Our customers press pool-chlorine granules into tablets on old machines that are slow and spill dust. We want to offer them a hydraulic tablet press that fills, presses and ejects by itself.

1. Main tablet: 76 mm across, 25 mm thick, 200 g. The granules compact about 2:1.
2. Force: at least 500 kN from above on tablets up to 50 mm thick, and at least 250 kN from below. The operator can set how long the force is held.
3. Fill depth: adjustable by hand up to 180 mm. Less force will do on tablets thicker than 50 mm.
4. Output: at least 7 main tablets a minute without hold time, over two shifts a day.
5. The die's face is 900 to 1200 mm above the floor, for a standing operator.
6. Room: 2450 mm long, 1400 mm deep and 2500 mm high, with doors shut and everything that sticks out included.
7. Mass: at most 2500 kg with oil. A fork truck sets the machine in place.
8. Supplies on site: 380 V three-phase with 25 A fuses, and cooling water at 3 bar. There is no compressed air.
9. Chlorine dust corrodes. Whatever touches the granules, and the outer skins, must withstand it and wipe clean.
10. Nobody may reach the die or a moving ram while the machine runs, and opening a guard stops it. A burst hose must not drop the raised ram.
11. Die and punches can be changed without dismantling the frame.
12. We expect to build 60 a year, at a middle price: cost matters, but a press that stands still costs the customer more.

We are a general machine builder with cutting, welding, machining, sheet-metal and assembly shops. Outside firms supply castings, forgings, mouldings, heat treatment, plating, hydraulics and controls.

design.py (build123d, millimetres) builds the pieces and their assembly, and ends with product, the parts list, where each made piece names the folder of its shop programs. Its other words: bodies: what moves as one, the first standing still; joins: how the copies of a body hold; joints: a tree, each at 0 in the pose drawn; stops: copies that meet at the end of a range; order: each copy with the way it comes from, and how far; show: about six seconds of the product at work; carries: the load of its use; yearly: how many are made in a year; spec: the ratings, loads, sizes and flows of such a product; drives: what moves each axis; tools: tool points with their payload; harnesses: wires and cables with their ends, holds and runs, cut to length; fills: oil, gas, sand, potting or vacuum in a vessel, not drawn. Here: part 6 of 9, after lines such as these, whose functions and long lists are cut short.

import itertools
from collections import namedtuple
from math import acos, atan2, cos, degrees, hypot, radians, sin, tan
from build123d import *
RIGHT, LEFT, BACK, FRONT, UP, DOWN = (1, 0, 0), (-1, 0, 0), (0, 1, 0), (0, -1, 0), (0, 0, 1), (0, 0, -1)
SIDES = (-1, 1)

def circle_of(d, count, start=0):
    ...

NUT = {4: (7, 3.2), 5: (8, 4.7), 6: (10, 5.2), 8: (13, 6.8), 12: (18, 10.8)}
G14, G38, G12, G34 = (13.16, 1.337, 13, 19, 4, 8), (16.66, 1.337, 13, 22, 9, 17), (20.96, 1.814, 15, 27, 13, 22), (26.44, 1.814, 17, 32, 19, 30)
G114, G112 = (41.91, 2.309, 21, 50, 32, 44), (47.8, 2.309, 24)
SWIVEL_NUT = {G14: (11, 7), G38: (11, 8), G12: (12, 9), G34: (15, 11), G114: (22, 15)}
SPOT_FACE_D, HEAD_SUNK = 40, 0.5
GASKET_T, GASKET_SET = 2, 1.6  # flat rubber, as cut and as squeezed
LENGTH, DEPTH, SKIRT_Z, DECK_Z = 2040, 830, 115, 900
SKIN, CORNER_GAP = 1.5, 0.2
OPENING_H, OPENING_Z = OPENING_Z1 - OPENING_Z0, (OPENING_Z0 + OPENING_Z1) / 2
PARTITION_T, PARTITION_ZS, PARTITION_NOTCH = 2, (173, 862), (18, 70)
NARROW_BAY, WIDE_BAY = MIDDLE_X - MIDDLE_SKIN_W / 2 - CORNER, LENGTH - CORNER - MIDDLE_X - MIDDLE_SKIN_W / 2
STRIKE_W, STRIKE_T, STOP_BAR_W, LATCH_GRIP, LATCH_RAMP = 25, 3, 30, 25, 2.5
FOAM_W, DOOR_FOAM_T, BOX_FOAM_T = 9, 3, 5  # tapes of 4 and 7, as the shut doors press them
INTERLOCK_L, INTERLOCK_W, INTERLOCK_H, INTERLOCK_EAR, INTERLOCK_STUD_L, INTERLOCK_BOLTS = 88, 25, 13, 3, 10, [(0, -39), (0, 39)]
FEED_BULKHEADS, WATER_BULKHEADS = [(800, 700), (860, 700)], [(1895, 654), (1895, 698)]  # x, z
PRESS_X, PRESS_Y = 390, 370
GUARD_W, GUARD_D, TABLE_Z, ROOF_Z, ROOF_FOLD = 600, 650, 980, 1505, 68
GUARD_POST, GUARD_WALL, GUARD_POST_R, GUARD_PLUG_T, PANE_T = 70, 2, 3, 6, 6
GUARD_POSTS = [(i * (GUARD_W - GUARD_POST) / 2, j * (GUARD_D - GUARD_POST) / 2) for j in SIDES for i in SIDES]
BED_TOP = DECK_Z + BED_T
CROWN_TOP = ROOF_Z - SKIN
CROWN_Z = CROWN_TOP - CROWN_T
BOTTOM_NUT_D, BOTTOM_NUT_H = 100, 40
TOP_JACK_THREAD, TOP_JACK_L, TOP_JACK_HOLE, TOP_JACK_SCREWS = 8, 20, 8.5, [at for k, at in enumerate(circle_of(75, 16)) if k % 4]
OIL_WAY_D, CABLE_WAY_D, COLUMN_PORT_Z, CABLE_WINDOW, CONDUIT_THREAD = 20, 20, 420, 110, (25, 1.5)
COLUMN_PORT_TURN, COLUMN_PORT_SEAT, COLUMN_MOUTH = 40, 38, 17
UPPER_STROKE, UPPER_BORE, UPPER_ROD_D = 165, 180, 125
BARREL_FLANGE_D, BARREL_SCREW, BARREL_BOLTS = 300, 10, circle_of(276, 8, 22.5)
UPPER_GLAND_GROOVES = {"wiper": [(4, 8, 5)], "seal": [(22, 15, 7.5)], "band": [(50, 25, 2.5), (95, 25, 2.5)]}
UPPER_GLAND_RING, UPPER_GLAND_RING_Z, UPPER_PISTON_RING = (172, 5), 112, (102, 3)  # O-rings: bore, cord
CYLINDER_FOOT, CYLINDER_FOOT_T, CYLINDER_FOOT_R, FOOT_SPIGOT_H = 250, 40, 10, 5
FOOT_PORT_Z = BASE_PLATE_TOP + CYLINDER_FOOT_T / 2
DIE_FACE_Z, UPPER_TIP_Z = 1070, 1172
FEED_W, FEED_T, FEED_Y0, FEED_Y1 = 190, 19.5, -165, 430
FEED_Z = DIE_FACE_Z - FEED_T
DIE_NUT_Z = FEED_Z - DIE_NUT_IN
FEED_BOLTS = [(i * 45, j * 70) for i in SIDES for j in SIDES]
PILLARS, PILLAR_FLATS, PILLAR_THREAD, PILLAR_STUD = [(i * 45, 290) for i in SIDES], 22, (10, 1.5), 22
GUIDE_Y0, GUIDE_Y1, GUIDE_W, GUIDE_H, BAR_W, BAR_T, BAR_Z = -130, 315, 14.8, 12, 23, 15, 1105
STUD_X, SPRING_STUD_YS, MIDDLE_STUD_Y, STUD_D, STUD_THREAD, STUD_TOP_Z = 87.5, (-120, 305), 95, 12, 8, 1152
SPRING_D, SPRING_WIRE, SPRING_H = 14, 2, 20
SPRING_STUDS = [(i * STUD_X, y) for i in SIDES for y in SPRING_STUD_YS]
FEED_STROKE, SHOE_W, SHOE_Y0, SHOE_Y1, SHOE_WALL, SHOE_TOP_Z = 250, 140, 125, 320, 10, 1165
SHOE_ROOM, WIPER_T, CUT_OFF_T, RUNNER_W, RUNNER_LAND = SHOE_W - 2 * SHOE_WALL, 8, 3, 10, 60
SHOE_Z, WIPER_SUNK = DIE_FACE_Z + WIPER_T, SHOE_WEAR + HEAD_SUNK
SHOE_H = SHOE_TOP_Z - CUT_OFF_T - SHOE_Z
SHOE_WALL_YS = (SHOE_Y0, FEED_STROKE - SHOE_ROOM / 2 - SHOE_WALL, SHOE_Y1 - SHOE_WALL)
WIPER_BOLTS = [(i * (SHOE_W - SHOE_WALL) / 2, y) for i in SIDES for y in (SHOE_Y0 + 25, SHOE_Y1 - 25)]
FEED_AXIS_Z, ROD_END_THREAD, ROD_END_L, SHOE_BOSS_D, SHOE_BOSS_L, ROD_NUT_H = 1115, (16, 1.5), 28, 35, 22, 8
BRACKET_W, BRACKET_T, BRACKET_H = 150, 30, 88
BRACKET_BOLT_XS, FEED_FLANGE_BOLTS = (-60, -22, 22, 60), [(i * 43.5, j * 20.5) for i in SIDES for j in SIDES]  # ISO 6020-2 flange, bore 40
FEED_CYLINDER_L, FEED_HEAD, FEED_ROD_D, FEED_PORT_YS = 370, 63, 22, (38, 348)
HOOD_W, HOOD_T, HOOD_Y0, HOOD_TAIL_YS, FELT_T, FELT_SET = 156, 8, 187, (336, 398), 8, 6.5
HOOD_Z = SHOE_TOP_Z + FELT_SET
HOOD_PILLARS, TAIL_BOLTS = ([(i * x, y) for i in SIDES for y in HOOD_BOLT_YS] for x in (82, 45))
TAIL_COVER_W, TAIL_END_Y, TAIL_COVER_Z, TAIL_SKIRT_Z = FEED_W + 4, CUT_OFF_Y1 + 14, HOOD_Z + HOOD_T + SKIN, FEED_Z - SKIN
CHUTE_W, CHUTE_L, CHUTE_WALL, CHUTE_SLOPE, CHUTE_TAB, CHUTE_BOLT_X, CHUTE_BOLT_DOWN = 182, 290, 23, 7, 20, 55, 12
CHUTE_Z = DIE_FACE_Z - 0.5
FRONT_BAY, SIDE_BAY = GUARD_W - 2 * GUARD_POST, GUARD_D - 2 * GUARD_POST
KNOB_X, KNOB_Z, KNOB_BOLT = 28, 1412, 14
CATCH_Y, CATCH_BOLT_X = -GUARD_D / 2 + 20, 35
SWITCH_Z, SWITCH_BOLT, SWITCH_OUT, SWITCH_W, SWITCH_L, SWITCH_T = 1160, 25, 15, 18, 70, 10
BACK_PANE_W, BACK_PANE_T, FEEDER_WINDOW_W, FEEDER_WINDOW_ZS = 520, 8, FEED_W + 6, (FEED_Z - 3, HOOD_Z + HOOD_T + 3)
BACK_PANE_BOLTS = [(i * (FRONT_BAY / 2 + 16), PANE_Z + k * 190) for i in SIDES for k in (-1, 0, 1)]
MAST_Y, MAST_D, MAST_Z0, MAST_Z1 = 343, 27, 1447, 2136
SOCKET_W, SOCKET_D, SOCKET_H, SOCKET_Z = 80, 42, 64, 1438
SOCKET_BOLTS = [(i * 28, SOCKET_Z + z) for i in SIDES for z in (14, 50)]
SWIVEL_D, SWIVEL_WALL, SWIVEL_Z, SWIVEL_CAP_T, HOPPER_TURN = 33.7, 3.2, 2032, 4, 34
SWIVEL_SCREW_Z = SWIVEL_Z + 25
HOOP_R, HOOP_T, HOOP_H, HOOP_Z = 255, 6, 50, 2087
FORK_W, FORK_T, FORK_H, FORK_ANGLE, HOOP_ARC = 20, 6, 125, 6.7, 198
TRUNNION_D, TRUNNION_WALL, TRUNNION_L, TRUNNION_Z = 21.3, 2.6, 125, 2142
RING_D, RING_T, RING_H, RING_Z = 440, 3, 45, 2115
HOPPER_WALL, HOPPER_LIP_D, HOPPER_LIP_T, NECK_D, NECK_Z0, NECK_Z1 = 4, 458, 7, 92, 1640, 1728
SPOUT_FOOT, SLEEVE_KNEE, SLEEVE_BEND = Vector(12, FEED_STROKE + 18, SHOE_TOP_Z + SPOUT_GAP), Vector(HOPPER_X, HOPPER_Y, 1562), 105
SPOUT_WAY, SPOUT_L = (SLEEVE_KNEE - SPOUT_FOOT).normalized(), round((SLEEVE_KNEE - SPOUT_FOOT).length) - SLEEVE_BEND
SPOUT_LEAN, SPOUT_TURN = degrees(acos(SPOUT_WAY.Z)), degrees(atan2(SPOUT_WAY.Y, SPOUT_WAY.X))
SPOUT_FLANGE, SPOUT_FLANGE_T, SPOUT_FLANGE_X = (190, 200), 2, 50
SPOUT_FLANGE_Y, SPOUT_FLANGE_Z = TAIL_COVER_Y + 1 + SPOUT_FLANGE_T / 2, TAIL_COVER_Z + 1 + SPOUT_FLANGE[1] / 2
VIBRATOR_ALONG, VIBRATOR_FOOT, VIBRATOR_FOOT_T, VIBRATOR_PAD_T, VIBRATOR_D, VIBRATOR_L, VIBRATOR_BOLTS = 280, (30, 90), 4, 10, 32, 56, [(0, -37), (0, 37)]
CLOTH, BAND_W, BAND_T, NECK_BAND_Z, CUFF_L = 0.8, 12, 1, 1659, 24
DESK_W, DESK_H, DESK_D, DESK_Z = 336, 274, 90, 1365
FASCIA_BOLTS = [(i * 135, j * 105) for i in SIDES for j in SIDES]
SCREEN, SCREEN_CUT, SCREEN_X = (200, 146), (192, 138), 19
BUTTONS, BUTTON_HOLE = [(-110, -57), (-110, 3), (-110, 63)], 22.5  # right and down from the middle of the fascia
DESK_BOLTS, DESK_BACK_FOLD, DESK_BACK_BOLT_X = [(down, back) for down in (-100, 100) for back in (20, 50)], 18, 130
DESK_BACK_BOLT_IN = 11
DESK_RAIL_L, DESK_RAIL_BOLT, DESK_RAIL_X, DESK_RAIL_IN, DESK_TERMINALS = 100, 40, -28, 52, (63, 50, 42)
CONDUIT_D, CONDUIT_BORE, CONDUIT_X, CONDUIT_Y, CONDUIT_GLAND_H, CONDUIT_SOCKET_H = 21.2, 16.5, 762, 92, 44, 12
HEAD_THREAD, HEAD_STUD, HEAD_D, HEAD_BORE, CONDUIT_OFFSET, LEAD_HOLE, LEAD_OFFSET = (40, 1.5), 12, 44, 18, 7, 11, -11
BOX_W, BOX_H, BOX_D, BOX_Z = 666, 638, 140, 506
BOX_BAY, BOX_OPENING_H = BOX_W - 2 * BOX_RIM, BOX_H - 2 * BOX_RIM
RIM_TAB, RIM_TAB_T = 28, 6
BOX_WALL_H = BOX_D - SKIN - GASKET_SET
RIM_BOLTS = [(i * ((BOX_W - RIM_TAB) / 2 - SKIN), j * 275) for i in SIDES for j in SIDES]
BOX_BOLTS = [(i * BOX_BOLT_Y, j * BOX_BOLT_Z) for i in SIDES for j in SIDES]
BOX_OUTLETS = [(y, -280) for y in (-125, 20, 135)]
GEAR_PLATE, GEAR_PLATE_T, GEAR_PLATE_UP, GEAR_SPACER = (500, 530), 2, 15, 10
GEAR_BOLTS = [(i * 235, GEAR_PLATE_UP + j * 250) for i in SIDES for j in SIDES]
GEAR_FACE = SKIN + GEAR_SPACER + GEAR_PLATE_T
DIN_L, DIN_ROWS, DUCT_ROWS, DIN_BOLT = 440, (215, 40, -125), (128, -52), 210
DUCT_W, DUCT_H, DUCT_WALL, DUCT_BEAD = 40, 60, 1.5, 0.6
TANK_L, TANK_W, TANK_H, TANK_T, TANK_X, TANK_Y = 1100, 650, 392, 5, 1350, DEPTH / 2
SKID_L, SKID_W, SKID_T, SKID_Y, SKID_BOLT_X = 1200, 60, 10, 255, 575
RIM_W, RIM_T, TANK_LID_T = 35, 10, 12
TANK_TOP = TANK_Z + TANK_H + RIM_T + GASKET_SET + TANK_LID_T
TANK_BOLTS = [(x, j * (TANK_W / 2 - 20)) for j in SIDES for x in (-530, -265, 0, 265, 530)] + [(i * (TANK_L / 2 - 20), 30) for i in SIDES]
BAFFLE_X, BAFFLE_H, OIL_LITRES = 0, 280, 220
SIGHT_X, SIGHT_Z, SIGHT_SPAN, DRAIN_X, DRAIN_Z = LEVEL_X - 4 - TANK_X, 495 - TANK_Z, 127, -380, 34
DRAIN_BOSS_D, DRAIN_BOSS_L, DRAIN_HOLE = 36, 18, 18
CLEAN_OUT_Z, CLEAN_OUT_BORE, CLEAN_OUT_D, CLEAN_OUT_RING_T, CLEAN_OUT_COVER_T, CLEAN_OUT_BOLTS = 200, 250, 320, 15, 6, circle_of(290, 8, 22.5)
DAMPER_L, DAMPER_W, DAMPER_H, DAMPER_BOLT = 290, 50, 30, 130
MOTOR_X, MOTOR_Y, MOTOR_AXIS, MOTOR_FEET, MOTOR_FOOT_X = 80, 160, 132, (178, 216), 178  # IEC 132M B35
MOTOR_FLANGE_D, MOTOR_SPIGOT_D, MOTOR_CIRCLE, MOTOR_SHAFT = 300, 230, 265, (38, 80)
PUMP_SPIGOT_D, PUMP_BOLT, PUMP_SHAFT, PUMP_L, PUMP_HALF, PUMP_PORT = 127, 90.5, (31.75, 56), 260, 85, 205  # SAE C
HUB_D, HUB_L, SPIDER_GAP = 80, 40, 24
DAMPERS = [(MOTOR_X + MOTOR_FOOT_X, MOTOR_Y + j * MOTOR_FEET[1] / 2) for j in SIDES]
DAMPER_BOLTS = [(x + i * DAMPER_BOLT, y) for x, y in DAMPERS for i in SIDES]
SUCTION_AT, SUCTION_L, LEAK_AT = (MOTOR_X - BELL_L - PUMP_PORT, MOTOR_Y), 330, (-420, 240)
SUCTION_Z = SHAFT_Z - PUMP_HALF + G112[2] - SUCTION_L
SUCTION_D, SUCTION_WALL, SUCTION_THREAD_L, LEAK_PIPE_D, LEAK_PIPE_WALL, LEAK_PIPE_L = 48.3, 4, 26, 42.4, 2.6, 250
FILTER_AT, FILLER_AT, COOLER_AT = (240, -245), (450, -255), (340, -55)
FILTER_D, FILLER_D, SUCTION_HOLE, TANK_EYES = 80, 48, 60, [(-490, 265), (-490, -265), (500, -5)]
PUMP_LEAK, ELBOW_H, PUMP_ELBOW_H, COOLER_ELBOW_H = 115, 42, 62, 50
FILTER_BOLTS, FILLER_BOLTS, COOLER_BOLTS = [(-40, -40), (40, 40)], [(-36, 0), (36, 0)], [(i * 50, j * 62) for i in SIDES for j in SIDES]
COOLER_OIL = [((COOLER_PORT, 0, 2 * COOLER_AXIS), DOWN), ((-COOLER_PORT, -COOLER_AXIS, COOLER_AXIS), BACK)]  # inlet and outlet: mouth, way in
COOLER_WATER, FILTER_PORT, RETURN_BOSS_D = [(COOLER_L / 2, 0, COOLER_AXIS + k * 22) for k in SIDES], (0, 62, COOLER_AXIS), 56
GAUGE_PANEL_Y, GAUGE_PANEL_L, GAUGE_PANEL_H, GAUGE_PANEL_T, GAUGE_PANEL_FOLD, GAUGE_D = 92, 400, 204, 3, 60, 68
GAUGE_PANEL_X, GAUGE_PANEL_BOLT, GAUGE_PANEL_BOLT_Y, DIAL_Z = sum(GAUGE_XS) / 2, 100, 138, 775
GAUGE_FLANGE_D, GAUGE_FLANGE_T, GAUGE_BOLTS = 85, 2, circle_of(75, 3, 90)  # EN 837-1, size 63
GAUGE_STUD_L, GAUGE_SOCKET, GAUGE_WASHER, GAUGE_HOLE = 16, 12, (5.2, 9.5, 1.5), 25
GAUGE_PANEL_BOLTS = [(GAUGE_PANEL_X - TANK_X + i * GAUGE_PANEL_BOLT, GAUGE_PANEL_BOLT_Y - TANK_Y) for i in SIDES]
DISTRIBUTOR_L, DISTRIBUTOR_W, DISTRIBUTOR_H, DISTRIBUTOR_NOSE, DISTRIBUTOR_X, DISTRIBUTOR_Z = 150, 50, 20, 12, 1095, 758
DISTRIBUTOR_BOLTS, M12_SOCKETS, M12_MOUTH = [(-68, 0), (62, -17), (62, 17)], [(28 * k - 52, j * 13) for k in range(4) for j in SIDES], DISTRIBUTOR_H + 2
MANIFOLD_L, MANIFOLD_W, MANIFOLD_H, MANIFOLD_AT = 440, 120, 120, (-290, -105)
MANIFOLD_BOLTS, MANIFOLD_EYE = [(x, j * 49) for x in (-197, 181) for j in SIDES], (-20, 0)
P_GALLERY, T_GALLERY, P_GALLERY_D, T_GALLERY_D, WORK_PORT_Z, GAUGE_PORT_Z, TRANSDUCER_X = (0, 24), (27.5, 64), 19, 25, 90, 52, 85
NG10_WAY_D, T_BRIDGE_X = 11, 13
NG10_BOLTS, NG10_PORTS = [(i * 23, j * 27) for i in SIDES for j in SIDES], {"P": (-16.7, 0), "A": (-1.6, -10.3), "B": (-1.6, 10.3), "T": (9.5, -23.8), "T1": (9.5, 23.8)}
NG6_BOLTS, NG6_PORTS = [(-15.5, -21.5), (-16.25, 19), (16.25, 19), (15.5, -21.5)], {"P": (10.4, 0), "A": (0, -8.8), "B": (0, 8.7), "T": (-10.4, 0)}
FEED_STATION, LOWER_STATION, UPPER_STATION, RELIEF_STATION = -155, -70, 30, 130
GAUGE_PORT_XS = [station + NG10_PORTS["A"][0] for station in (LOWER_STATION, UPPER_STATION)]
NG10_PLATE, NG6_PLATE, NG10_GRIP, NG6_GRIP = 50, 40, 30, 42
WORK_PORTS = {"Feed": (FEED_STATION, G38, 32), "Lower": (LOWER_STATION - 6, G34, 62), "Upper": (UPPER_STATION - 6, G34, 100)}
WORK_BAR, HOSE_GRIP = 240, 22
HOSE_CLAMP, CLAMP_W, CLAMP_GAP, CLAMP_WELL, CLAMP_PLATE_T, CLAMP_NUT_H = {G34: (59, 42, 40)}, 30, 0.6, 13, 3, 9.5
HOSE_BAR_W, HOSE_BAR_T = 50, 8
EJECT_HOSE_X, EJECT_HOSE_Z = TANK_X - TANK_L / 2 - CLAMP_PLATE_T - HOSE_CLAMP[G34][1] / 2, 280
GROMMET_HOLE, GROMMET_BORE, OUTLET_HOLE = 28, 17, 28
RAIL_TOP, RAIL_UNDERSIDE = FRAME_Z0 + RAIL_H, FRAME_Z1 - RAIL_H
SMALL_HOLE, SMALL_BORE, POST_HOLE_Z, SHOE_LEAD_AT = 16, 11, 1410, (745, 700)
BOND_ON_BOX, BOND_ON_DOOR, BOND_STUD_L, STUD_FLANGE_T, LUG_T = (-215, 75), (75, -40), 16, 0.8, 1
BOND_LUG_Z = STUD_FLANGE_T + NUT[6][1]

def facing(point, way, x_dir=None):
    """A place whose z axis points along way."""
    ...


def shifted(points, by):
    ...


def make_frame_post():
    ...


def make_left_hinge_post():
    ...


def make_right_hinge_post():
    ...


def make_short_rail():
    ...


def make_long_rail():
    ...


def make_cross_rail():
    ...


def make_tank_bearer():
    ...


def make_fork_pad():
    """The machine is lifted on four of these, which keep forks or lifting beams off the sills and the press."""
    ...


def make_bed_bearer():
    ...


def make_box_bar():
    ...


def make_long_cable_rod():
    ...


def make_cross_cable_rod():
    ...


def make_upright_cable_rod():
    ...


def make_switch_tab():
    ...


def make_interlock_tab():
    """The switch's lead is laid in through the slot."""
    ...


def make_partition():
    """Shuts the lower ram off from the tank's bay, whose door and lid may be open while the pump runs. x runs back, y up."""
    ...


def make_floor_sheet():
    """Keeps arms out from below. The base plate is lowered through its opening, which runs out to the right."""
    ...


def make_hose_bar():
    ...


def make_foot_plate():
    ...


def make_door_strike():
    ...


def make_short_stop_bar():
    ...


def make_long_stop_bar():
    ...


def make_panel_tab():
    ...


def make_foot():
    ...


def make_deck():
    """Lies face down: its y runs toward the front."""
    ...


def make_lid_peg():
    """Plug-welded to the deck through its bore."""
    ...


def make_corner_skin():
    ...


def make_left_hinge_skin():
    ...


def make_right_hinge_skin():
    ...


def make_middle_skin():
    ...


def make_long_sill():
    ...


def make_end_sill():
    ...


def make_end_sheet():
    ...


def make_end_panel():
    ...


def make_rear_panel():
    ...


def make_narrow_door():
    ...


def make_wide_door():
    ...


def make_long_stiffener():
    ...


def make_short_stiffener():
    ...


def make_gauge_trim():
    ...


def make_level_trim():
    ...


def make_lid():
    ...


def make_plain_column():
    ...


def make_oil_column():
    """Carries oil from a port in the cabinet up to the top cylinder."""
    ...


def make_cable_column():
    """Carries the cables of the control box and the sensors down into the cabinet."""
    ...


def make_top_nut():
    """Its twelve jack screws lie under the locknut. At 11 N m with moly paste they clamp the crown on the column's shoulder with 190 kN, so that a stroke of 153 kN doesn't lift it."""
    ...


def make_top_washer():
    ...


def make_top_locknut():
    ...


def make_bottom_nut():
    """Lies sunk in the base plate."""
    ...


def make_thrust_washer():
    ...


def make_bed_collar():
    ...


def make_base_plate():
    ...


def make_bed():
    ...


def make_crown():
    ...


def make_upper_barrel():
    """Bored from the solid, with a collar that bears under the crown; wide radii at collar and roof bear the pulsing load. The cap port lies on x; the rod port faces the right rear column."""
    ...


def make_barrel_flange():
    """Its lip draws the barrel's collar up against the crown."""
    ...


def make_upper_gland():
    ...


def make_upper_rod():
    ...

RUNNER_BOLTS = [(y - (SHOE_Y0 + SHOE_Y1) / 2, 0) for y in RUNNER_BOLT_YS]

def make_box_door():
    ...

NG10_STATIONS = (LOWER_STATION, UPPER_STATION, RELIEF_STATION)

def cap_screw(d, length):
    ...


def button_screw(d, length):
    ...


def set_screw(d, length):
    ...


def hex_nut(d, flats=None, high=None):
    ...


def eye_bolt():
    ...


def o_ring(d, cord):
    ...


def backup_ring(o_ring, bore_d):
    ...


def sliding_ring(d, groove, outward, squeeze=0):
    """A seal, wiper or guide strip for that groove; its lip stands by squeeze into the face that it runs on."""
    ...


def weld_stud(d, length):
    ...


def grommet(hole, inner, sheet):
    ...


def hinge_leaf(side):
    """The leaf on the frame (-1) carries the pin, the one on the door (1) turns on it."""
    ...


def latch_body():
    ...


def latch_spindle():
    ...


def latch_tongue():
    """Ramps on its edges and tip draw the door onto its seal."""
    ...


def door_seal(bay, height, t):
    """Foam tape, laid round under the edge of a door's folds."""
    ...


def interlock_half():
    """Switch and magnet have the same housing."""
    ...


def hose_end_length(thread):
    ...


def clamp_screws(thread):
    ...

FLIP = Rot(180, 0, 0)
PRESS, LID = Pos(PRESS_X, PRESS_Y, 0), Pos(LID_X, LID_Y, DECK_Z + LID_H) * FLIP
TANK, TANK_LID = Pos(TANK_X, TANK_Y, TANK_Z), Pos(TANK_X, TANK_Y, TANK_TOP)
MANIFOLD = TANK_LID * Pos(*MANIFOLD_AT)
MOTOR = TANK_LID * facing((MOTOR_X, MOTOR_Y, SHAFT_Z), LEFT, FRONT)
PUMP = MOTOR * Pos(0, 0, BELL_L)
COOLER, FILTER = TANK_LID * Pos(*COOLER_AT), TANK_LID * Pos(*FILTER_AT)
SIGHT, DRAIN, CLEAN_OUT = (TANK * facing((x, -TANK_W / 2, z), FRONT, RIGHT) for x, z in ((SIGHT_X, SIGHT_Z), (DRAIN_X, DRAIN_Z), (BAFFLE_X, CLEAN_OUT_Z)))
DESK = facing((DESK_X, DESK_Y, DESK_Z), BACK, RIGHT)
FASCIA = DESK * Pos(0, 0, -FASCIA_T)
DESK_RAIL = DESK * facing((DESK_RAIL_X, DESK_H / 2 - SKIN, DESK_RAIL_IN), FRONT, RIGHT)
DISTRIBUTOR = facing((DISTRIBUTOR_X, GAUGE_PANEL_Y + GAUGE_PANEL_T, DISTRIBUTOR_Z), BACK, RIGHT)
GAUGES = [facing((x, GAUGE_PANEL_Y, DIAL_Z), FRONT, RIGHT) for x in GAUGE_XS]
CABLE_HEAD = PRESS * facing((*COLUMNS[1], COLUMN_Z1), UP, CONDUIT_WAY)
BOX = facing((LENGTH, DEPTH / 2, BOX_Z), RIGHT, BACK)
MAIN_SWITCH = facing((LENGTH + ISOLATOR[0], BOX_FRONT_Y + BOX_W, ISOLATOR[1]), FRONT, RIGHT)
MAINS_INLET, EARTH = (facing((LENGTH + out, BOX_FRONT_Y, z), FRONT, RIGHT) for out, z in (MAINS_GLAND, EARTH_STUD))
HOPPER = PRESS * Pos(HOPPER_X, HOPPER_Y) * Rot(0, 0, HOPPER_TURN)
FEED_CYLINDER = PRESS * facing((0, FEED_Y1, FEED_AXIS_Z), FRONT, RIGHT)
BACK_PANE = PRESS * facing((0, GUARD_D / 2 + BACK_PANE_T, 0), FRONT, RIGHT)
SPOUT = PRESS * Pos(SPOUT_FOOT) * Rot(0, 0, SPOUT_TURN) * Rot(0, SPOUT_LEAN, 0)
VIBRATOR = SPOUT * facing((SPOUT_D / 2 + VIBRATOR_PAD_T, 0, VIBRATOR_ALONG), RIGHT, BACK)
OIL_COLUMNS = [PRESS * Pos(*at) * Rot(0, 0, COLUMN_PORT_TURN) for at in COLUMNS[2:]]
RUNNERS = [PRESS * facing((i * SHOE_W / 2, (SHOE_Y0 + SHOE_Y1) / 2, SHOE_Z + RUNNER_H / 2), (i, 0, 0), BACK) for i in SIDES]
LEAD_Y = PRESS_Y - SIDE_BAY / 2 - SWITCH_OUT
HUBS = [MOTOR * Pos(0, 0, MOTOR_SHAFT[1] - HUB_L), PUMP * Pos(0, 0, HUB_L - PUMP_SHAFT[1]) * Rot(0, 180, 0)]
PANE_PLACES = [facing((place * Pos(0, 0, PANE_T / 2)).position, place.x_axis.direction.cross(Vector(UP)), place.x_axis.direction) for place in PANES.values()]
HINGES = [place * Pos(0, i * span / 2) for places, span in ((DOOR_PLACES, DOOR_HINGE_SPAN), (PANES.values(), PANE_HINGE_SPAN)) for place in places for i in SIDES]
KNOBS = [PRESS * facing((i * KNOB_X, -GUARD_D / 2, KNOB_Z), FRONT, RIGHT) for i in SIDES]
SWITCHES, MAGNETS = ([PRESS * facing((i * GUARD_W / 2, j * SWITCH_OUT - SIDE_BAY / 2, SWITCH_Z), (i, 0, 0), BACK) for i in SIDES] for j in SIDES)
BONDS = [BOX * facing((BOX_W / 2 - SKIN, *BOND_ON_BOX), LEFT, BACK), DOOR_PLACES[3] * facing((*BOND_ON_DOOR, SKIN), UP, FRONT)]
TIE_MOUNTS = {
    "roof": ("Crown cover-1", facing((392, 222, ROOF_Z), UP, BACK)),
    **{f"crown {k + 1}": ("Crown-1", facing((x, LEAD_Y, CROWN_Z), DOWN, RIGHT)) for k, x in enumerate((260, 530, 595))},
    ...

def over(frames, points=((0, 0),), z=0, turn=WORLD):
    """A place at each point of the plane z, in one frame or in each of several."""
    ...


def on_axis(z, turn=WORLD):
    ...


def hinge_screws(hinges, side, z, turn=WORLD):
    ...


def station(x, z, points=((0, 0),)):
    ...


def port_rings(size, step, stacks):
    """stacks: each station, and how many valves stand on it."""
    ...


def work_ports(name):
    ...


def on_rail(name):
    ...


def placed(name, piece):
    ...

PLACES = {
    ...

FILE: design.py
    "Die nut": on_axis(DIE_NUT_Z),
    "Table pillar": over(PRESS, PILLARS, BED_TOP),
    "Feed plate": on_axis(FEED_Z),
    "Feed plate screw": over(PRESS, FEED_BOLTS + PILLARS, DIE_FACE_Z - HEAD_SUNK),
    "Guide rail": [PRESS * Pos(i * STUD_X, 0, DIE_FACE_Z + GUIDE_H / 2) * Rot(0, 90 - 90 * i, 0) for i in SIDES],
    "Hold down bar": [PRESS * Pos(i * STUD_X, 0, BAR_Z + BAR_T / 2) * Rot(0, 90 - 90 * i, 0) for i in SIDES],
    "Spring stud": over(PRESS, SPRING_STUDS, DIE_FACE_Z + GUIDE_H),
    "Guide stud": over(PRESS, [(i * STUD_X, MIDDLE_STUD_Y) for i in SIDES], DIE_FACE_Z + GUIDE_H),
    "Bar spring": over(PRESS, SPRING_STUDS, BAR_Z + BAR_T),
    "Spring nut": over(PRESS, SPRING_STUDS, BAR_Z + BAR_T + SPRING_H),
    "Shoe side": over(PRESS, [(i * (SHOE_W - SHOE_WALL) / 2, 0) for i in SIDES], SHOE_Z),
    "Shoe wall": [PRESS * facing((0, y, SHOE_Z + SHOE_H / 2), BACK, RIGHT) for y in SHOE_WALL_YS],
    "Cut off plate": on_axis(SHOE_TOP_Z - CUT_OFF_T),
    "Shoe boss": [PRESS * facing((0, SHOE_Y1, FEED_AXIS_Z), BACK)],
    "Shoe wiper": on_axis(DIE_FACE_Z),
    "Wiper screw": over(PRESS, WIPER_BOLTS, DIE_FACE_Z + WIPER_SUNK, FLIP),
    "Shoe runner": RUNNERS,
    "Runner screw": over(RUNNERS, RUNNER_BOLTS, RUNNER_W - HEAD_SUNK),
    "Cylinder bracket": over(PRESS, [(0, FEED_Y1)], DIE_FACE_Z),
    "Bracket screw": over(PRESS, [(x, FEED_Y1 - BRACKET_T / 2) for x in BRACKET_BOLT_XS], TAIL_SKIRT_Z, FLIP),
    "Feed cylinder": [FEED_CYLINDER],
    "Feed rod": [FEED_CYLINDER],
    "Feed cylinder screw": over(FEED_CYLINDER, FEED_FLANGE_BOLTS, -10, FLIP),
    "Rod locknut": [PRESS * facing((0, SHOE_Y1 + SHOE_BOSS_L, FEED_AXIS_Z), BACK)],
    "Tail floor": on_axis(TAIL_SKIRT_Z),
    "Tail cover": on_axis(TAIL_COVER_Z, Rot(0, 180, 0)),
    "Tail cover screw": over(PRESS, TAIL_BOLTS, TAIL_COVER_Z),
    "Chute": [PRESS * Pos(0, FEED_Y0 - 2 * SKIN, CHUTE_Z - 2 * SKIN) * Rot(CHUTE_SLOPE, 0, 0) * Pos(0, 0, SKIN)],
    "Chute screw": [PRESS * facing((i * CHUTE_BOLT_X, FEED_Y0 - SKIN, CHUTE_Z - CHUTE_BOLT_DOWN), FRONT) for i in SIDES],
    # Guard
    "Bed cover": on_axis(TABLE_Z, FLIP),
    "Front left post": over(PRESS, GUARD_POSTS[:1], TABLE_Z),
    "Front right post": over(PRESS, GUARD_POSTS[1:2], TABLE_Z),
    "Rear left post": over(PRESS, GUARD_POSTS[2:3], TABLE_Z),
    "Rear right post": over(PRESS, GUARD_POSTS[3:], TABLE_Z),
    "Post plug": over(PRESS, GUARD_POSTS, CROWN_TOP - GUARD_PLUG_T),
    "Small rivet nut": hinge_screws(HINGES[8:], -1, 0, FLIP) + over(SWITCHES, [(0, k * SWITCH_BOLT) for k in SIDES]),
    "Large rivet nut": over(BACK_PANE, BACK_PANE_BOLTS, BACK_PANE_T, FLIP) + [DESK * facing((-DESK_W / 2, down, back), RIGHT) for down, back in DESK_BOLTS],
    "Post grommet": [facing((PRESS_X + i * FRONT_BAY / 2, LEAD_Y, POST_HOLE_Z), (i, 0, 0)) for i in SIDES],
    "Crown cover": on_axis(ROOF_Z, FLIP),
    "Crown cover screw": over(PRESS, GUARD_POSTS, ROOF_Z),
    "Front pane": PANE_PLACES[:2],
    "Left pane": PANE_PLACES[2:3],
    "Right pane": PANE_PLACES[3:],
    "Back pane": [BACK_PANE],
    "Back pane screw": over(BACK_PANE, BACK_PANE_BOLTS, 0, FLIP),
    "Door knob": KNOBS,
    "Knob screw": over(KNOBS, [(i * KNOB_BOLT, 0) for i in SIDES], -PANE_T, FLIP),
    "Door catch": over(PRESS, [(0, CATCH_Y)], CROWN_Z, FLIP),
    "Catch screw": over(PRESS, [(i * CATCH_BOLT_X, CATCH_Y) for i in SIDES], CROWN_Z - 20, FLIP),
    "Door switch": SWITCHES,
    "Door switch screw": over(SWITCHES, [(0, k * SWITCH_BOLT) for k in SIDES], SWITCH_T),
    "Door magnet": MAGNETS,
    "Magnet screw": over(MAGNETS, [(0, k * SWITCH_BOLT) for k in SIDES], SWITCH_T),
    "Magnet nut": over(MAGNETS, [(0, k * SWITCH_BOLT) for k in SIDES], -PANE_T, FLIP),
    # Hopper and spout
    "Spout": [SPOUT],
    "Spout flange": [PRESS * facing((0, SPOUT_FLANGE_Y + SPOUT_FLANGE_T / 2, 0), FRONT, RIGHT)],
    "Spout hood": on_axis(HOOD_Z),
    "Spout wiper": on_axis(HOOD_Z - FELT_T),
    "Hood pillar": over(PRESS, HOOD_PILLARS, DIE_FACE_Z),
    "Hood screw": over(PRESS, HOOD_PILLARS, HOOD_Z + HOOD_T - HEAD_SUNK),
    "Vibrator pad": over(VIBRATOR, z=-VIBRATOR_PAD_T),
    "Vibrator": [VIBRATOR],
    "Vibrator screw": over(VIBRATOR, VIBRATOR_BOLTS, VIBRATOR_FOOT_T),
    "Mast socket": over(PRESS, [(0, GUARD_D / 2)], SOCKET_Z),
    "Socket screw": [PRESS * facing((x, GUARD_D / 2 + SOCKET_D, z), BACK) for x, z in SOCKET_BOLTS],
    "Mast": over(PRESS, [(0, MAST_Y)], MAST_Z0),
    "Mast screw": [PRESS * facing((0, MAST_Y + MAST_D / 2 + 10, SOCKET_Z + SOCKET_H / 2), BACK)],
    "Swivel tube": over(PRESS, [(0, MAST_Y)], SWIVEL_Z),
    "Swivel cap": over(PRESS, [(0, MAST_Y)], MAST_Z1),
    "Swivel nut": [PRESS * facing((0, MAST_Y + SWIVEL_D / 2, SWIVEL_SCREW_Z), BACK, UP)],
    "Swivel screw": [PRESS * facing((0, MAST_Y + MAST_D / 2 + 10, SWIVEL_SCREW_Z), BACK)],
    "Hoop": over(HOPPER, z=HOOP_Z),
    "Fork bar": [HOPPER * Rot(0, 0, i * FORK_ANGLE) * Pos(0, j * (HOOP_R + FORK_T / 2), HOOP_Z) for i in SIDES for j in SIDES],
    "Hopper ring": over(HOPPER, z=RING_Z),
    "Trunnion": [HOPPER * facing((0, j * RING_D / 2, TRUNNION_Z), (0, j, 0)) for j in SIDES],
    "Hopper": over(HOPPER, z=NECK_Z0),
    "Cloth sleeve": [PRESS * Pos(SLEEVE_KNEE) * Rot(0, 0, SPOUT_TURN)],
    "Neck clamp": over(HOPPER, z=NECK_BAND_Z, turn=Rot(0, 0, 35)),
    "Spout clamp": over(SPOUT, z=SPOUT_L - (CUFF_L + BAND_W) / 2),
    # Control box
    "Control box": [DESK],
    "Control box screw": [DESK * facing((SKIN - DESK_W / 2, down, back), RIGHT) for down, back in DESK_BOLTS],
    "Control box grommet": [facing((PRESS_X + GUARD_W / 2 + SKIN, LEAD_Y, POST_HOLE_Z), LEFT)],
    "Control box back": over(DESK, z=DESK_D, turn=FLIP),
    "Back screw": [DESK * facing((i * DESK_BACK_BOLT_X, j * DESK_H / 2, DESK_D - DESK_BACK_BOLT_IN), (0, j, 0)) for i in SIDES for j in SIDES],
    "Desk rail": [DESK_RAIL],
    "Desk rail screw": over(DESK_RAIL, [(i * DESK_RAIL_BOLT, 0) for i in SIDES], -SKIN, FLIP),
    "Desk rail nut": over(DESK_RAIL, [(i * DESK_RAIL_BOLT, 0) for i in SIDES], 1),
    "Desk terminals": [DESK_RAIL],
    "Fascia": [FASCIA],
    "Fascia screw": over(FASCIA, FASCIA_BOLTS, 0, FLIP),
    "Fascia nut": over(DESK, FASCIA_BOLTS, SKIN),
    "Touch panel": over(FASCIA, [(SCREEN_X, 0)]),
    "Start bezel": over(FASCIA, BUTTONS[:1]),
    "Start button": over(FASCIA, BUTTONS[:1]),
    "Selector bezel": over(FASCIA, BUTTONS[1:2]),
    "Selector knob": over(FASCIA, BUTTONS[1:2]),
    "Stop bezel": over(FASCIA, BUTTONS[2:]),
    "Stop mushroom": over(FASCIA, BUTTONS[2:]),
    "Contact block": over(DESK, BUTTONS),
    "Box conduit gland": [Pos(CONDUIT_X, CONDUIT_Y, DESK_Z + DESK_H / 2)],
    "Conduit locknut": [Pos(CONDUIT_X, CONDUIT_Y, DESK_Z + DESK_H / 2 - SKIN) * FLIP],
    "Cable head": [CABLE_HEAD],
    "Conduit": over(CABLE_HEAD, [(CONDUIT_OFFSET, 0)]),
    # Electrical box
    "Electrical box": [BOX],
    "Box rim": over(BOX, z=BOX_D - SKIN),
    "Box seal frame": over(BOX, z=BOX_D - LATCH_GRIP),
    "Rim tab": over(BOX, RIM_BOLTS, BOX_WALL_H - RIM_TAB_T),
    "Rim gasket": over(BOX, z=BOX_D - SKIN - GASKET_T),
    "Rim screw": over(BOX, RIM_BOLTS, BOX_D),
    "Gear spacer": over(BOX, GEAR_BOLTS, SKIN),
    "Box screw": over(BOX, BOX_BOLTS, SKIN),
    "Box grommet": over(BOX, BOX_OUTLETS, SKIN, FLIP),
    "Mains gland": [MAINS_INLET],
    "Mains locknut": over(MAINS_INLET, z=-SKIN, turn=FLIP),
    "Earth stud": over(EARTH, z=-SKIN - NUT[6][1] - LUG_T, turn=FLIP),
    "Earth nut": [EARTH, *over(EARTH, z=-SKIN, turn=FLIP)],
    "Bond stud": BONDS,
    "Bond nut": [place * Pos(0, 0, z) * Rot(0, 0, 30) for place in BONDS for z in (STUD_FLANGE_T, BOND_LUG_Z + LUG_T)],
    "Isolator bezel": [MAIN_SWITCH],
    "Isolator knob": [MAIN_SWITCH],
    "Isolator": over(MAIN_SWITCH, z=SKIN),
    "Gear plate": over(BOX, z=SKIN + GEAR_SPACER),
    "Gear plate screw": over(BOX, GEAR_BOLTS, GEAR_FACE),
    "Mounting rail": over(BOX, [(0, y) for y in DIN_ROWS], GEAR_FACE),
    "Upper duct": over(BOX, [(0, DUCT_ROWS[0])], GEAR_FACE),
    "Lower duct": over(BOX, [(0, DUCT_ROWS[1])], GEAR_FACE),
    "Duct cover": over(BOX, [(0, y) for y in DUCT_ROWS], GEAR_FACE + DUCT_H),
    "Rail screw": [BOX * Pos(i * DIN_BOLT, y, GEAR_FACE + t) for rows, t in ((DIN_ROWS, 1), (DUCT_ROWS, DUCT_WALL)) for y in rows for i in SIDES],
    "Motor breaker": on_rail("Motor breaker"),
    "Control breaker": on_rail("Control breaker"),
    "Contactor": on_rail("Contactor"),
    "Overload relay": on_rail("Overload relay"),
    "Power supply": on_rail("Power supply"),
    "Controller": on_rail("Controller"),
    "Safety relay": on_rail("Safety relay"),
    "Relay bank": on_rail("Relay bank"),
    "Power terminals": on_rail("Power terminals"),
    "Control terminals": on_rail("Control terminals"),
    # Power unit
    "Tank skid": over(TANK, [(0, j * SKID_Y) for j in SIDES], -SKID_T),
    "Tank shell": [TANK],
    "Drain boss": [DRAIN],
    "Clean out ring": [CLEAN_OUT],
    "Clean out gasket": over(CLEAN_OUT, z=CLEAN_OUT_RING_T),
    "Clean out cover": over(CLEAN_OUT, z=CLEAN_OUT_RING_T + GASKET_SET),
    "Clean out screw": over(CLEAN_OUT, CLEAN_OUT_BOLTS, CLEAN_OUT_RING_T + GASKET_SET + CLEAN_OUT_COVER_T),
    "Tank end": [TANK * facing((i * (TANK_L - TANK_T) / 2, 0, 0), RIGHT, BACK) for i in SIDES],
    "Tank baffle": [TANK * facing((BAFFLE_X, 0, 0), RIGHT, BACK)],
    "Tank rim": over(TANK, z=TANK_H),
    "Tank gasket": over(TANK, z=TANK_H + RIM_T),
    "Tank lid": over(TANK_LID, z=-TANK_LID_T),
    "Leak pipe": over(TANK_LID, [LEAK_AT], -TANK_LID_T - LEAK_PIPE_L),
    "Tank lid screw": over(TANK_LID, TANK_BOLTS),
    "Tank eye": over(TANK_LID, TANK_EYES, turn=Rot(0, 0, 90)),
    "Skid screw": over(TANK, [(i * SKID_BOLT_X, j * SKID_Y) for i in SIDES for j in SIDES]),
    "Level gauge": [SIGHT],
    "Level gauge bolt": over(SIGHT, [(0, k * SIGHT_SPAN / 2) for k in SIDES], 18),
    "Drain plug": over(DRAIN, z=DRAIN_BOSS_L),

    "Damping rail": over(TANK_LID, DAMPERS),
    "Damping rail screw": over(TANK_LID, DAMPER_BOLTS, 8),
    "Motor": [MOTOR],
    "Motor shaft": [MOTOR],
    "Motor foot bolt": over(over(TANK_LID, DAMPERS), [(i * MOTOR_FEET[0] / 2, 0) for i in SIDES], DAMPER_H + 16),
    "Motor hub": HUBS[:1],
    "Pump hub": HUBS[1:],
    "Hub screw": [hub * facing((0, d / 2 + 3 + 16, HUB_L / 2), BACK) for hub, (d, _) in zip(HUBS, (MOTOR_SHAFT, PUMP_SHAFT))],
    "Coupling spider": over(MOTOR, z=MOTOR_SHAFT[1] + 0.2),
    "Bell housing": [MOTOR],
    "Bell housing bolt": over(MOTOR, circle_of(MOTOR_CIRCLE, 4, 45), -14, FLIP),
    "Pump": [PUMP],
    "Pump shaft": [PUMP * Rot(0, 180, 0)],
    "Pump screw": over(PUMP, [(i * PUMP_BOLT, 0) for i in SIDES], 18),
    "Suction pipe": over(TANK_LID, [SUCTION_AT], SUCTION_Z),
    "Suction grommet": over(TANK_LID, [SUCTION_AT], turn=FLIP),
    "Strainer": over(TANK_LID, [SUCTION_AT], SUCTION_Z),
    "Return filter": [FILTER],
    "Filter screw": over(FILTER, FILTER_BOLTS, 10),
    "Filler breather": over(TANK_LID, [FILLER_AT]),
    "Filler screw": over(TANK_LID, shifted(FILLER_BOLTS, FILLER_AT), 3),
    "Oil cooler": [COOLER],
    "Cooler screw": over(COOLER, COOLER_BOLTS, 4),
    "Manifold": [MANIFOLD],
    "Manifold screw": over(MANIFOLD, MANIFOLD_BOLTS, MANIFOLD_H),
    "Manifold plug": [MANIFOLD * facing((x, MANIFOLD_W / 2, T_GALLERY[1]), BACK) for x in (FEED_STATION + NG6_PORTS["T"][0], *(x + T_BRIDGE_X for x in NG10_STATIONS))],
    "Pressure transducer": [MANIFOLD * facing((TRANSDUCER_X, -MANIFOLD_W / 2, P_GALLERY[1]), FRONT)],
    "Relief valve": station(RELIEF_STATION, 0),
    "Unloading valve": station(RELIEF_STATION, NG10_PLATE),
    "Lift relief valve": station(UPPER_STATION, 0),
    "Pilot check valve": station(UPPER_STATION, NG10_PLATE) + station(LOWER_STATION, NG10_PLATE),
    "Port relief valve": station(LOWER_STATION, 0),
    "Ram valve": station(UPPER_STATION, 2 * NG10_PLATE) + station(LOWER_STATION, 2 * NG10_PLATE),
    "Reducing valve": station(FEED_STATION, 0),
    "Throttle valve": station(FEED_STATION, NG6_PLATE),
    "Feed valve": station(FEED_STATION, 2 * NG6_PLATE),
    "Large port ring": port_rings(10, NG10_PLATE, [(RELIEF_STATION, 2), (LOWER_STATION, 3), (UPPER_STATION, 3)]),
    "Small port ring": port_rings(6, NG6_PLATE, [(FEED_STATION, 3)]),
    "Short stack screw": station(RELIEF_STATION, NG10_PLATE + NG10_GRIP, NG10_BOLTS),
    "Long stack screw": [place for x in (UPPER_STATION, LOWER_STATION) for place in station(x, 2 * NG10_PLATE + NG10_GRIP, NG10_BOLTS)],
    "Feed stack screw": station(FEED_STATION, 2 * NG6_PLATE + NG6_GRIP, NG6_BOLTS),
    "Gauge panel": [facing((GAUGE_PANEL_X, GAUGE_PANEL_Y, TANK_TOP), BACK, LEFT)],
    "Gauge panel screw": over(TANK_LID, GAUGE_PANEL_BOLTS, GAUGE_PANEL_T),
    "Pressure gauge": GAUGES,
    "Gauge screw": over(GAUGES, GAUGE_BOLTS, GAUGE_FLANGE_T),
    "Gauge washer": over(GAUGES, z=-GAUGE_STUD_L, turn=FLIP),
    "Distributor": [DISTRIBUTOR],
    "Distributor screw": over(DISTRIBUTOR, DISTRIBUTOR_BOLTS, DISTRIBUTOR_H),
    # Hose fittings
    "Gauge coupling": over(GAUGES, z=GAUGE_SOCKET - GAUGE_STUD_L - GAUGE_WASHER[2], turn=FLIP),
    "Gauge hose end": [MANIFOLD * facing((x, -MANIFOLD_W / 2, GAUGE_PORT_Z), FRONT) for x in GAUGE_PORT_XS],
    "Upper elbow": work_ports("Upper"),
    "Lower elbow": work_ports("Lower"),
    "Feed elbow": work_ports("Feed") + [FEED_CYLINDER * facing((FEED_HEAD / 2, 0, -FEED_PORT_YS[0]), RIGHT, (0, -3, -1))],
    "Pump elbow": [PUMP * facing((0, PUMP_HALF, PUMP_PORT), BACK, (1, 0, -2)), MANIFOLD * facing((MANIFOLD_L / 2, *P_GALLERY), RIGHT, (0, -2, 3))],
    "Leak elbow": [PUMP * facing((0, PUMP_HALF, PUMP_LEAK), BACK, (-1, 0, 1))],
    "Cooler elbow": [COOLER * facing(COOLER_OIL[0][0], UP, LEFT)],
    "Cooler union": [COOLER * facing(COOLER_OIL[1][0], FRONT)],
    "Return hose end": [MANIFOLD * facing((MANIFOLD_L / 2, *T_GALLERY), RIGHT), FILTER * facing(FILTER_PORT, BACK)],
    "Column hose end": [place * facing((COLUMN_PORT_SEAT, 0, COLUMN_PORT_Z), RIGHT) for place in OIL_COLUMNS],
    "Foot hose end": [PRESS * Pos(0, 0, FOOT_PORT_Z) * facing(Vector(way) * CYLINDER_FOOT / 2, way) for way in (RIGHT, BACK)],
    "Tank hose end": over(TANK_LID, [LEAK_AT]) + [COOLER * facing(at, RIGHT) for at in COOLER_WATER],
    "Feed hose end": [FEED_CYLINDER * facing((FEED_HEAD / 2, 0, -FEED_PORT_YS[1]), RIGHT)],
    "Hose grommet": [facing((x, DEPTH, z), FRONT) for x, z in FEED_BULKHEADS],
    "Lead grommet": [facing((SHOE_LEAD_AT[0], DEPTH, SHOE_LEAD_AT[1]), FRONT)],
    "Tie mount": [place for _, place in TIE_MOUNTS.values()],
    "Water bulkhead": [facing((x, DEPTH - SKIN, z), FRONT) for x, z in WATER_BULKHEADS],
    "Bulkhead nut": [facing((x, DEPTH, z), BACK) for x, z in WATER_BULKHEADS],
}


def place_of(copy):
    name, _, number = copy.rpartition("-")
    return PLACES[name][int(number) - 1]


def hose_mouth(thread, copy, stand_off=0):
    """The mouth of a straight fitting, or of an elbow with that stand-off; z points out of it."""
    reach = hose_end_length(thread)
    return place_of(copy) * (facing((reach, 0, stand_off), RIGHT) if stand_off else Pos(0, 0, reach))


def hose_way(thread, radius, start, first, *via_last_end):
    """The corners of a hose; first and last are the straight runs from its two fittings."""
    *via, last, end = via_last_end
    a, b = ([(hose_mouth(thread, *fitted) * Pos(0, 0, z)).position for z in (-HOSE_GRIP, run)] for fitted, run in ((start, first), (end, last)))
    return HoseLine(thread, radius, [*a, *map(Vector, via), *b[::-1]], [start, end])


HoseLine = namedtuple("HoseLine", "thread radius corners fittings")
UPPER_OFF, LOWER_OFF, FEED_OFF = (WORK_PORTS[name][2] for name in ("Upper", "Lower", "Feed"))
# The stiff hoses, which keep the shape that they are fitted in
HOSE_LINES = {
    "Pump hose": hose_way(G34, 120, ("Pump elbow-1", PUMP_ELBOW_H), 200, 170, ("Pump elbow-2", PUMP_ELBOW_H)),
    "Press hose": hose_way(G34, 120, ("Upper elbow-1", UPPER_OFF), 338, (690, 730, 500), 163, ("Column hose end-1",)),
    "Lift hose": hose_way(G34, 120, ("Upper elbow-2", UPPER_OFF), 268, (760, 724, 640), 154, ("Column hose end-2",)),
    "Eject hose": hose_way(G34, 120, ("Lower elbow-1", LOWER_OFF), 152, (EJECT_HOSE_X, 188, EJECT_HOSE_Z), (EJECT_HOSE_X, 680, EJECT_HOSE_Z), 129, ("Foot hose end-2",)),
    "Lowering hose": hose_way(G34, 120, ("Lower elbow-2", LOWER_OFF), 196, 161, ("Foot hose end-1",)),
    "Return hose": hose_way(G114, 180, ("Return hose end-1",), 75, 180, ("Cooler elbow-1", COOLER_ELBOW_H)),
    "Leak hose": hose_way(G12, 90, ("Leak elbow-1", ELBOW_H), 65, 241, ("Tank hose end-1",)),
    "Water hose": hose_way(G12, 66, ("Tank hose end-2",), 70, (1958, 450, WATER_BULKHEADS[0][1]), 120, ("Water bulkhead-1",)),
}
PLACES.update({name: [Pos(line.corners[0])] for name, line in HOSE_LINES.items()})
PLACES["Water hose"] = [Pos(0, 0, z - WATER_BULKHEADS[0][1]) * place_of("Water hose-1") for _, z in WATER_BULKHEADS]
HOSE_ENDS = {**{f"{name}-1": (line.thread, line.fittings) for name, line in HOSE_LINES.items()}, "Water hose-2": (G12, [("Tank hose end-3",), ("Water bulkhead-2",)])}
THIN_HOSE_ENDS = [(G38, [*[(f"Feed elbow-{k}", FEED_OFF) for k in (1, 2, 3)], ("Feed hose end-1",)]), (G14, [("Gauge hose end-1",), ("Gauge hose end-2",)])]
TAIL_NAMES = {G14: "Gauge hose tail", G38: "Feed hose tail", G12: "Small hose tail", G34: "Large hose tail", G114: "Return hose tail"}
TAIL_ON = {}  # the hose tail that is screwed on each adaptor
for tail_thread, adaptors in [*HOSE_ENDS.values(), *THIN_HOSE_ENDS]:
    for adaptor in adaptors:
        tail_places = PLACES.setdefault(TAIL_NAMES[tail_thread], [])
        tail_places.append(hose_mouth(tail_thread, *adaptor) * Pos(0, 0, SWIVEL_NUT[tail_thread][0] - hose_end_length(tail_thread)))
        TAIL_ON[adaptor[0]] = f"{TAIL_NAMES[tail_thread]}-{len(tail_places)}"


def on_hose(name, leg, share, out):
    """A place at that share of a straight leg of a hose: y runs along it, z out from the wall."""
    start, end = HOSE_LINES[name].corners[leg:leg + 2]
    return facing(start + (end - start) * share, out, (end - start).cross(Vector(out)))


HOSE_CLAMPS, CLAMP_HALF = [on_hose("Press hose", 1, 0.6, RIGHT), *[on_hose("Eject hose", leg, share, LEFT) for leg, share in ((1, 0.5), (2, 0.6))]], HOSE_CLAMP[G34][1] / 2
PLACES["Large clamp plate"] = over(HOSE_CLAMPS, z=-CLAMP_HALF - CLAMP_PLATE_T)
PLACES["Large clamp shell"] = over(HOSE_CLAMPS, turn=FLIP) + HOSE_CLAMPS
PLACES["Large clamp screw"] = over(HOSE_CLAMPS, clamp_screws(G34), CLAMP_HALF - CLAMP_WELL)
PLACES["Hose bar"] = [Pos(seat.position.X - HOSE_BAR_T / 2, seat.position.Y, RAIL_TOP) for seat in PLACES["Large clamp plate"][:1]]

if __name__ == "__main__":
    assembly = Compound(children=[
        *placed("Foot plate", make_foot_plate()),  # Foot plate
        *placed("Frame post", make_frame_post()),  # Frame post
        *placed("Left hinge post", make_left_hinge_post()),  # Left hinge post
        *placed("Right hinge post", make_right_hinge_post()),  # Right hinge post
        *placed("Short rail", make_short_rail()),  # Short rail
        *placed("Long rail", make_long_rail()),  # Long rail
        *placed("Cross rail", make_cross_rail()),  # Cross rail
        *placed("Tank bearer", make_tank_bearer()),  # Tank bearer
        *placed("Fork pad", make_fork_pad()),  # Fork pad
        *placed("Bed bearer", make_bed_bearer()),  # Bed bearer
        *placed("Box bar", make_box_bar()),  # Box bar
        *placed("Long cable rod", make_long_cable_rod()),  # Long cable rod
        *placed("Cross cable rod", make_cross_cable_rod()),  # Cross cable rod
        *placed("Upright cable rod", make_upright_cable_rod()),  # Upright cable rod
        *placed("Switch tab", make_switch_tab()),  # Switch tab
        *placed("Interlock tab", make_interlock_tab()),  # Interlock tab
        *placed("Partition", make_partition()),  # Partition
        *placed("Partition grommet", grommet(OUTLET_HOLE, 21, PARTITION_T)),  # Partition grommet
        *placed("Floor sheet", make_floor_sheet()),  # Floor sheet
        *placed("Hose bar", make_hose_bar()),  # Hose bar
        *placed("Door strike", make_door_strike()),  # Door strike
        *placed("Short stop bar", make_short_stop_bar()),  # Short stop bar
        *placed("Long stop bar", make_long_stop_bar()),  # Long stop bar
        *placed("Panel tab", make_panel_tab()),  # Panel tab
        *placed("Foot", make_foot()),  # Foot
        *placed("Corner skin", make_corner_skin()),  # Corner skin
        *placed("Left hinge skin", make_left_hinge_skin()),  # Left hinge skin
        *placed("Right hinge skin", make_right_hinge_skin()),  # Right hinge skin
        *placed("Middle skin", make_middle_skin()),  # Middle skin
        *placed("Long sill", make_long_sill()),  # Long sill
        *placed("End sill", make_end_sill()),  # End sill
        *placed("End sheet", make_end_sheet()),  # End sheet
        *placed("Deck", make_deck()),  # Deck
        *placed("Lid peg", make_lid_peg()),  # Lid peg
        *placed("Lid", make_lid()),  # Lid
        *placed("End panel", make_end_panel()),  # End panel
        *placed("Rear panel", make_rear_panel()),  # Rear panel
        *placed("Panel screw", button_screw(6, 12)),  # Panel screw
        *placed("Narrow door", make_narrow_door()),  # Narrow door
        *placed("Wide door", make_wide_door()),  # Wide door
        *placed("Box door", make_box_door()),  # Box door
        *placed("Long stiffener", make_long_stiffener()),  # Long stiffener
        *placed("Short stiffener", make_short_stiffener()),  # Short stiffener
        *placed("Narrow door seal", door_seal(NARROW_BAY, OPENING_H, DOOR_FOAM_T)),  # Narrow door seal
        *placed("Wide door seal", door_seal(WIDE_BAY, OPENING_H, DOOR_FOAM_T)),  # Wide door seal
        *placed("Box door seal", door_seal(BOX_BAY, BOX_OPENING_H, BOX_FOAM_T)),  # Box door seal
        *placed("Gauge trim", make_gauge_trim()),  # Gauge trim
        *placed("Level trim", make_level_trim()),  # Level trim
        *placed("Hinge leaf", hinge_leaf(-1)),  # Hinge leaf
        *placed("Hinge flap", hinge_leaf(1)),  # Hinge flap
        *placed("Leaf screw", button_screw(4, 10)),  # Leaf screw
        *placed("Flap screw", button_screw(4, 12)),  # Flap screw
        *placed("Flap nut", hex_nut(4)),  # Flap nut
        *placed("Rim nut", hex_nut(4)),  # Rim nut
        *placed("Latch body", latch_body()),  # Latch body
        *placed("Latch spindle", latch_spindle()),  # Latch spindle
        *placed("Latch tongue", latch_tongue()),  # Latch tongue
        *placed("Tongue screw", button_screw(5, 8)),  # Tongue screw
        *placed("Interlock switch", interlock_half()),  # Interlock switch
        *placed("Interlock screw", button_screw(4, 10)),  # Interlock screw
        *placed("Interlock stud", weld_stud(4, INTERLOCK_STUD_L)),  # Interlock stud
        *placed("Interlock magnet", interlock_half()),  # Interlock magnet
        *placed("Interlock nut", hex_nut(4)),  # Interlock nut
        *placed("Base plate", make_base_plate()),  # Base plate
        *placed("Plain column", make_plain_column()),  # Plain column
        *placed("Cable column", make_cable_column()),  # Cable column
        *placed("Oil column", make_oil_column()),  # Oil column
        *placed("Bottom nut", make_bottom_nut()),  # Bottom nut
        *placed("Thrust washer", make_thrust_washer()),  # Thrust washer
        *placed("Jack screw", set_screw(12, BOTTOM_NUT_H)),  # Jack screw
        *placed("Bed", make_bed()),  # Bed
        *placed("Bed screw", cap_screw(12, 60)),  # Bed screw
        *placed("Bed collar", make_bed_collar()),  # Bed collar
        *placed("Crown", make_crown()),  # Crown
        *placed("Top washer", make_top_washer()),  # Top washer
        *placed("Top nut", make_top_nut()),  # Top nut
        *placed("Top jack screw", set_screw(TOP_JACK_THREAD, TOP_JACK_L)),  # Top jack screw
        *placed("Top locknut", make_top_locknut()),  # Top locknut
        *placed("Crown eye", eye_bolt()),  # Crown eye
        *placed("Upper barrel", make_upper_barrel()),  # Upper barrel
        *placed("Barrel flange", make_barrel_flange()),  # Barrel flange
        *placed("Barrel screw", cap_screw(BARREL_SCREW, 45)),  # Barrel screw
        *placed("Upper gland", make_upper_gland()),  # Upper gland
        *placed("Upper gland ring", o_ring(*UPPER_GLAND_RING)),  # Upper gland ring
        *placed("Upper backup ring", backup_ring(UPPER_GLAND_RING, UPPER_BORE)),  # Upper backup ring
        *placed("Upper wiper", sliding_ring(UPPER_ROD_D, UPPER_GLAND_GROOVES["wiper"][0], 1, 0.6)),  # Upper wiper
        *placed("Upper rod seal", sliding_ring(UPPER_ROD_D, UPPER_GLAND_GROOVES["seal"][0], 1, 1)),  # Upper rod seal
        *placed("Upper rod band", sliding_ring(UPPER_ROD_D, UPPER_GLAND_GROOVES["band"][0], 1)),  # Upper rod band
        *placed("Upper rod", make_upper_rod()),  # Upper rod
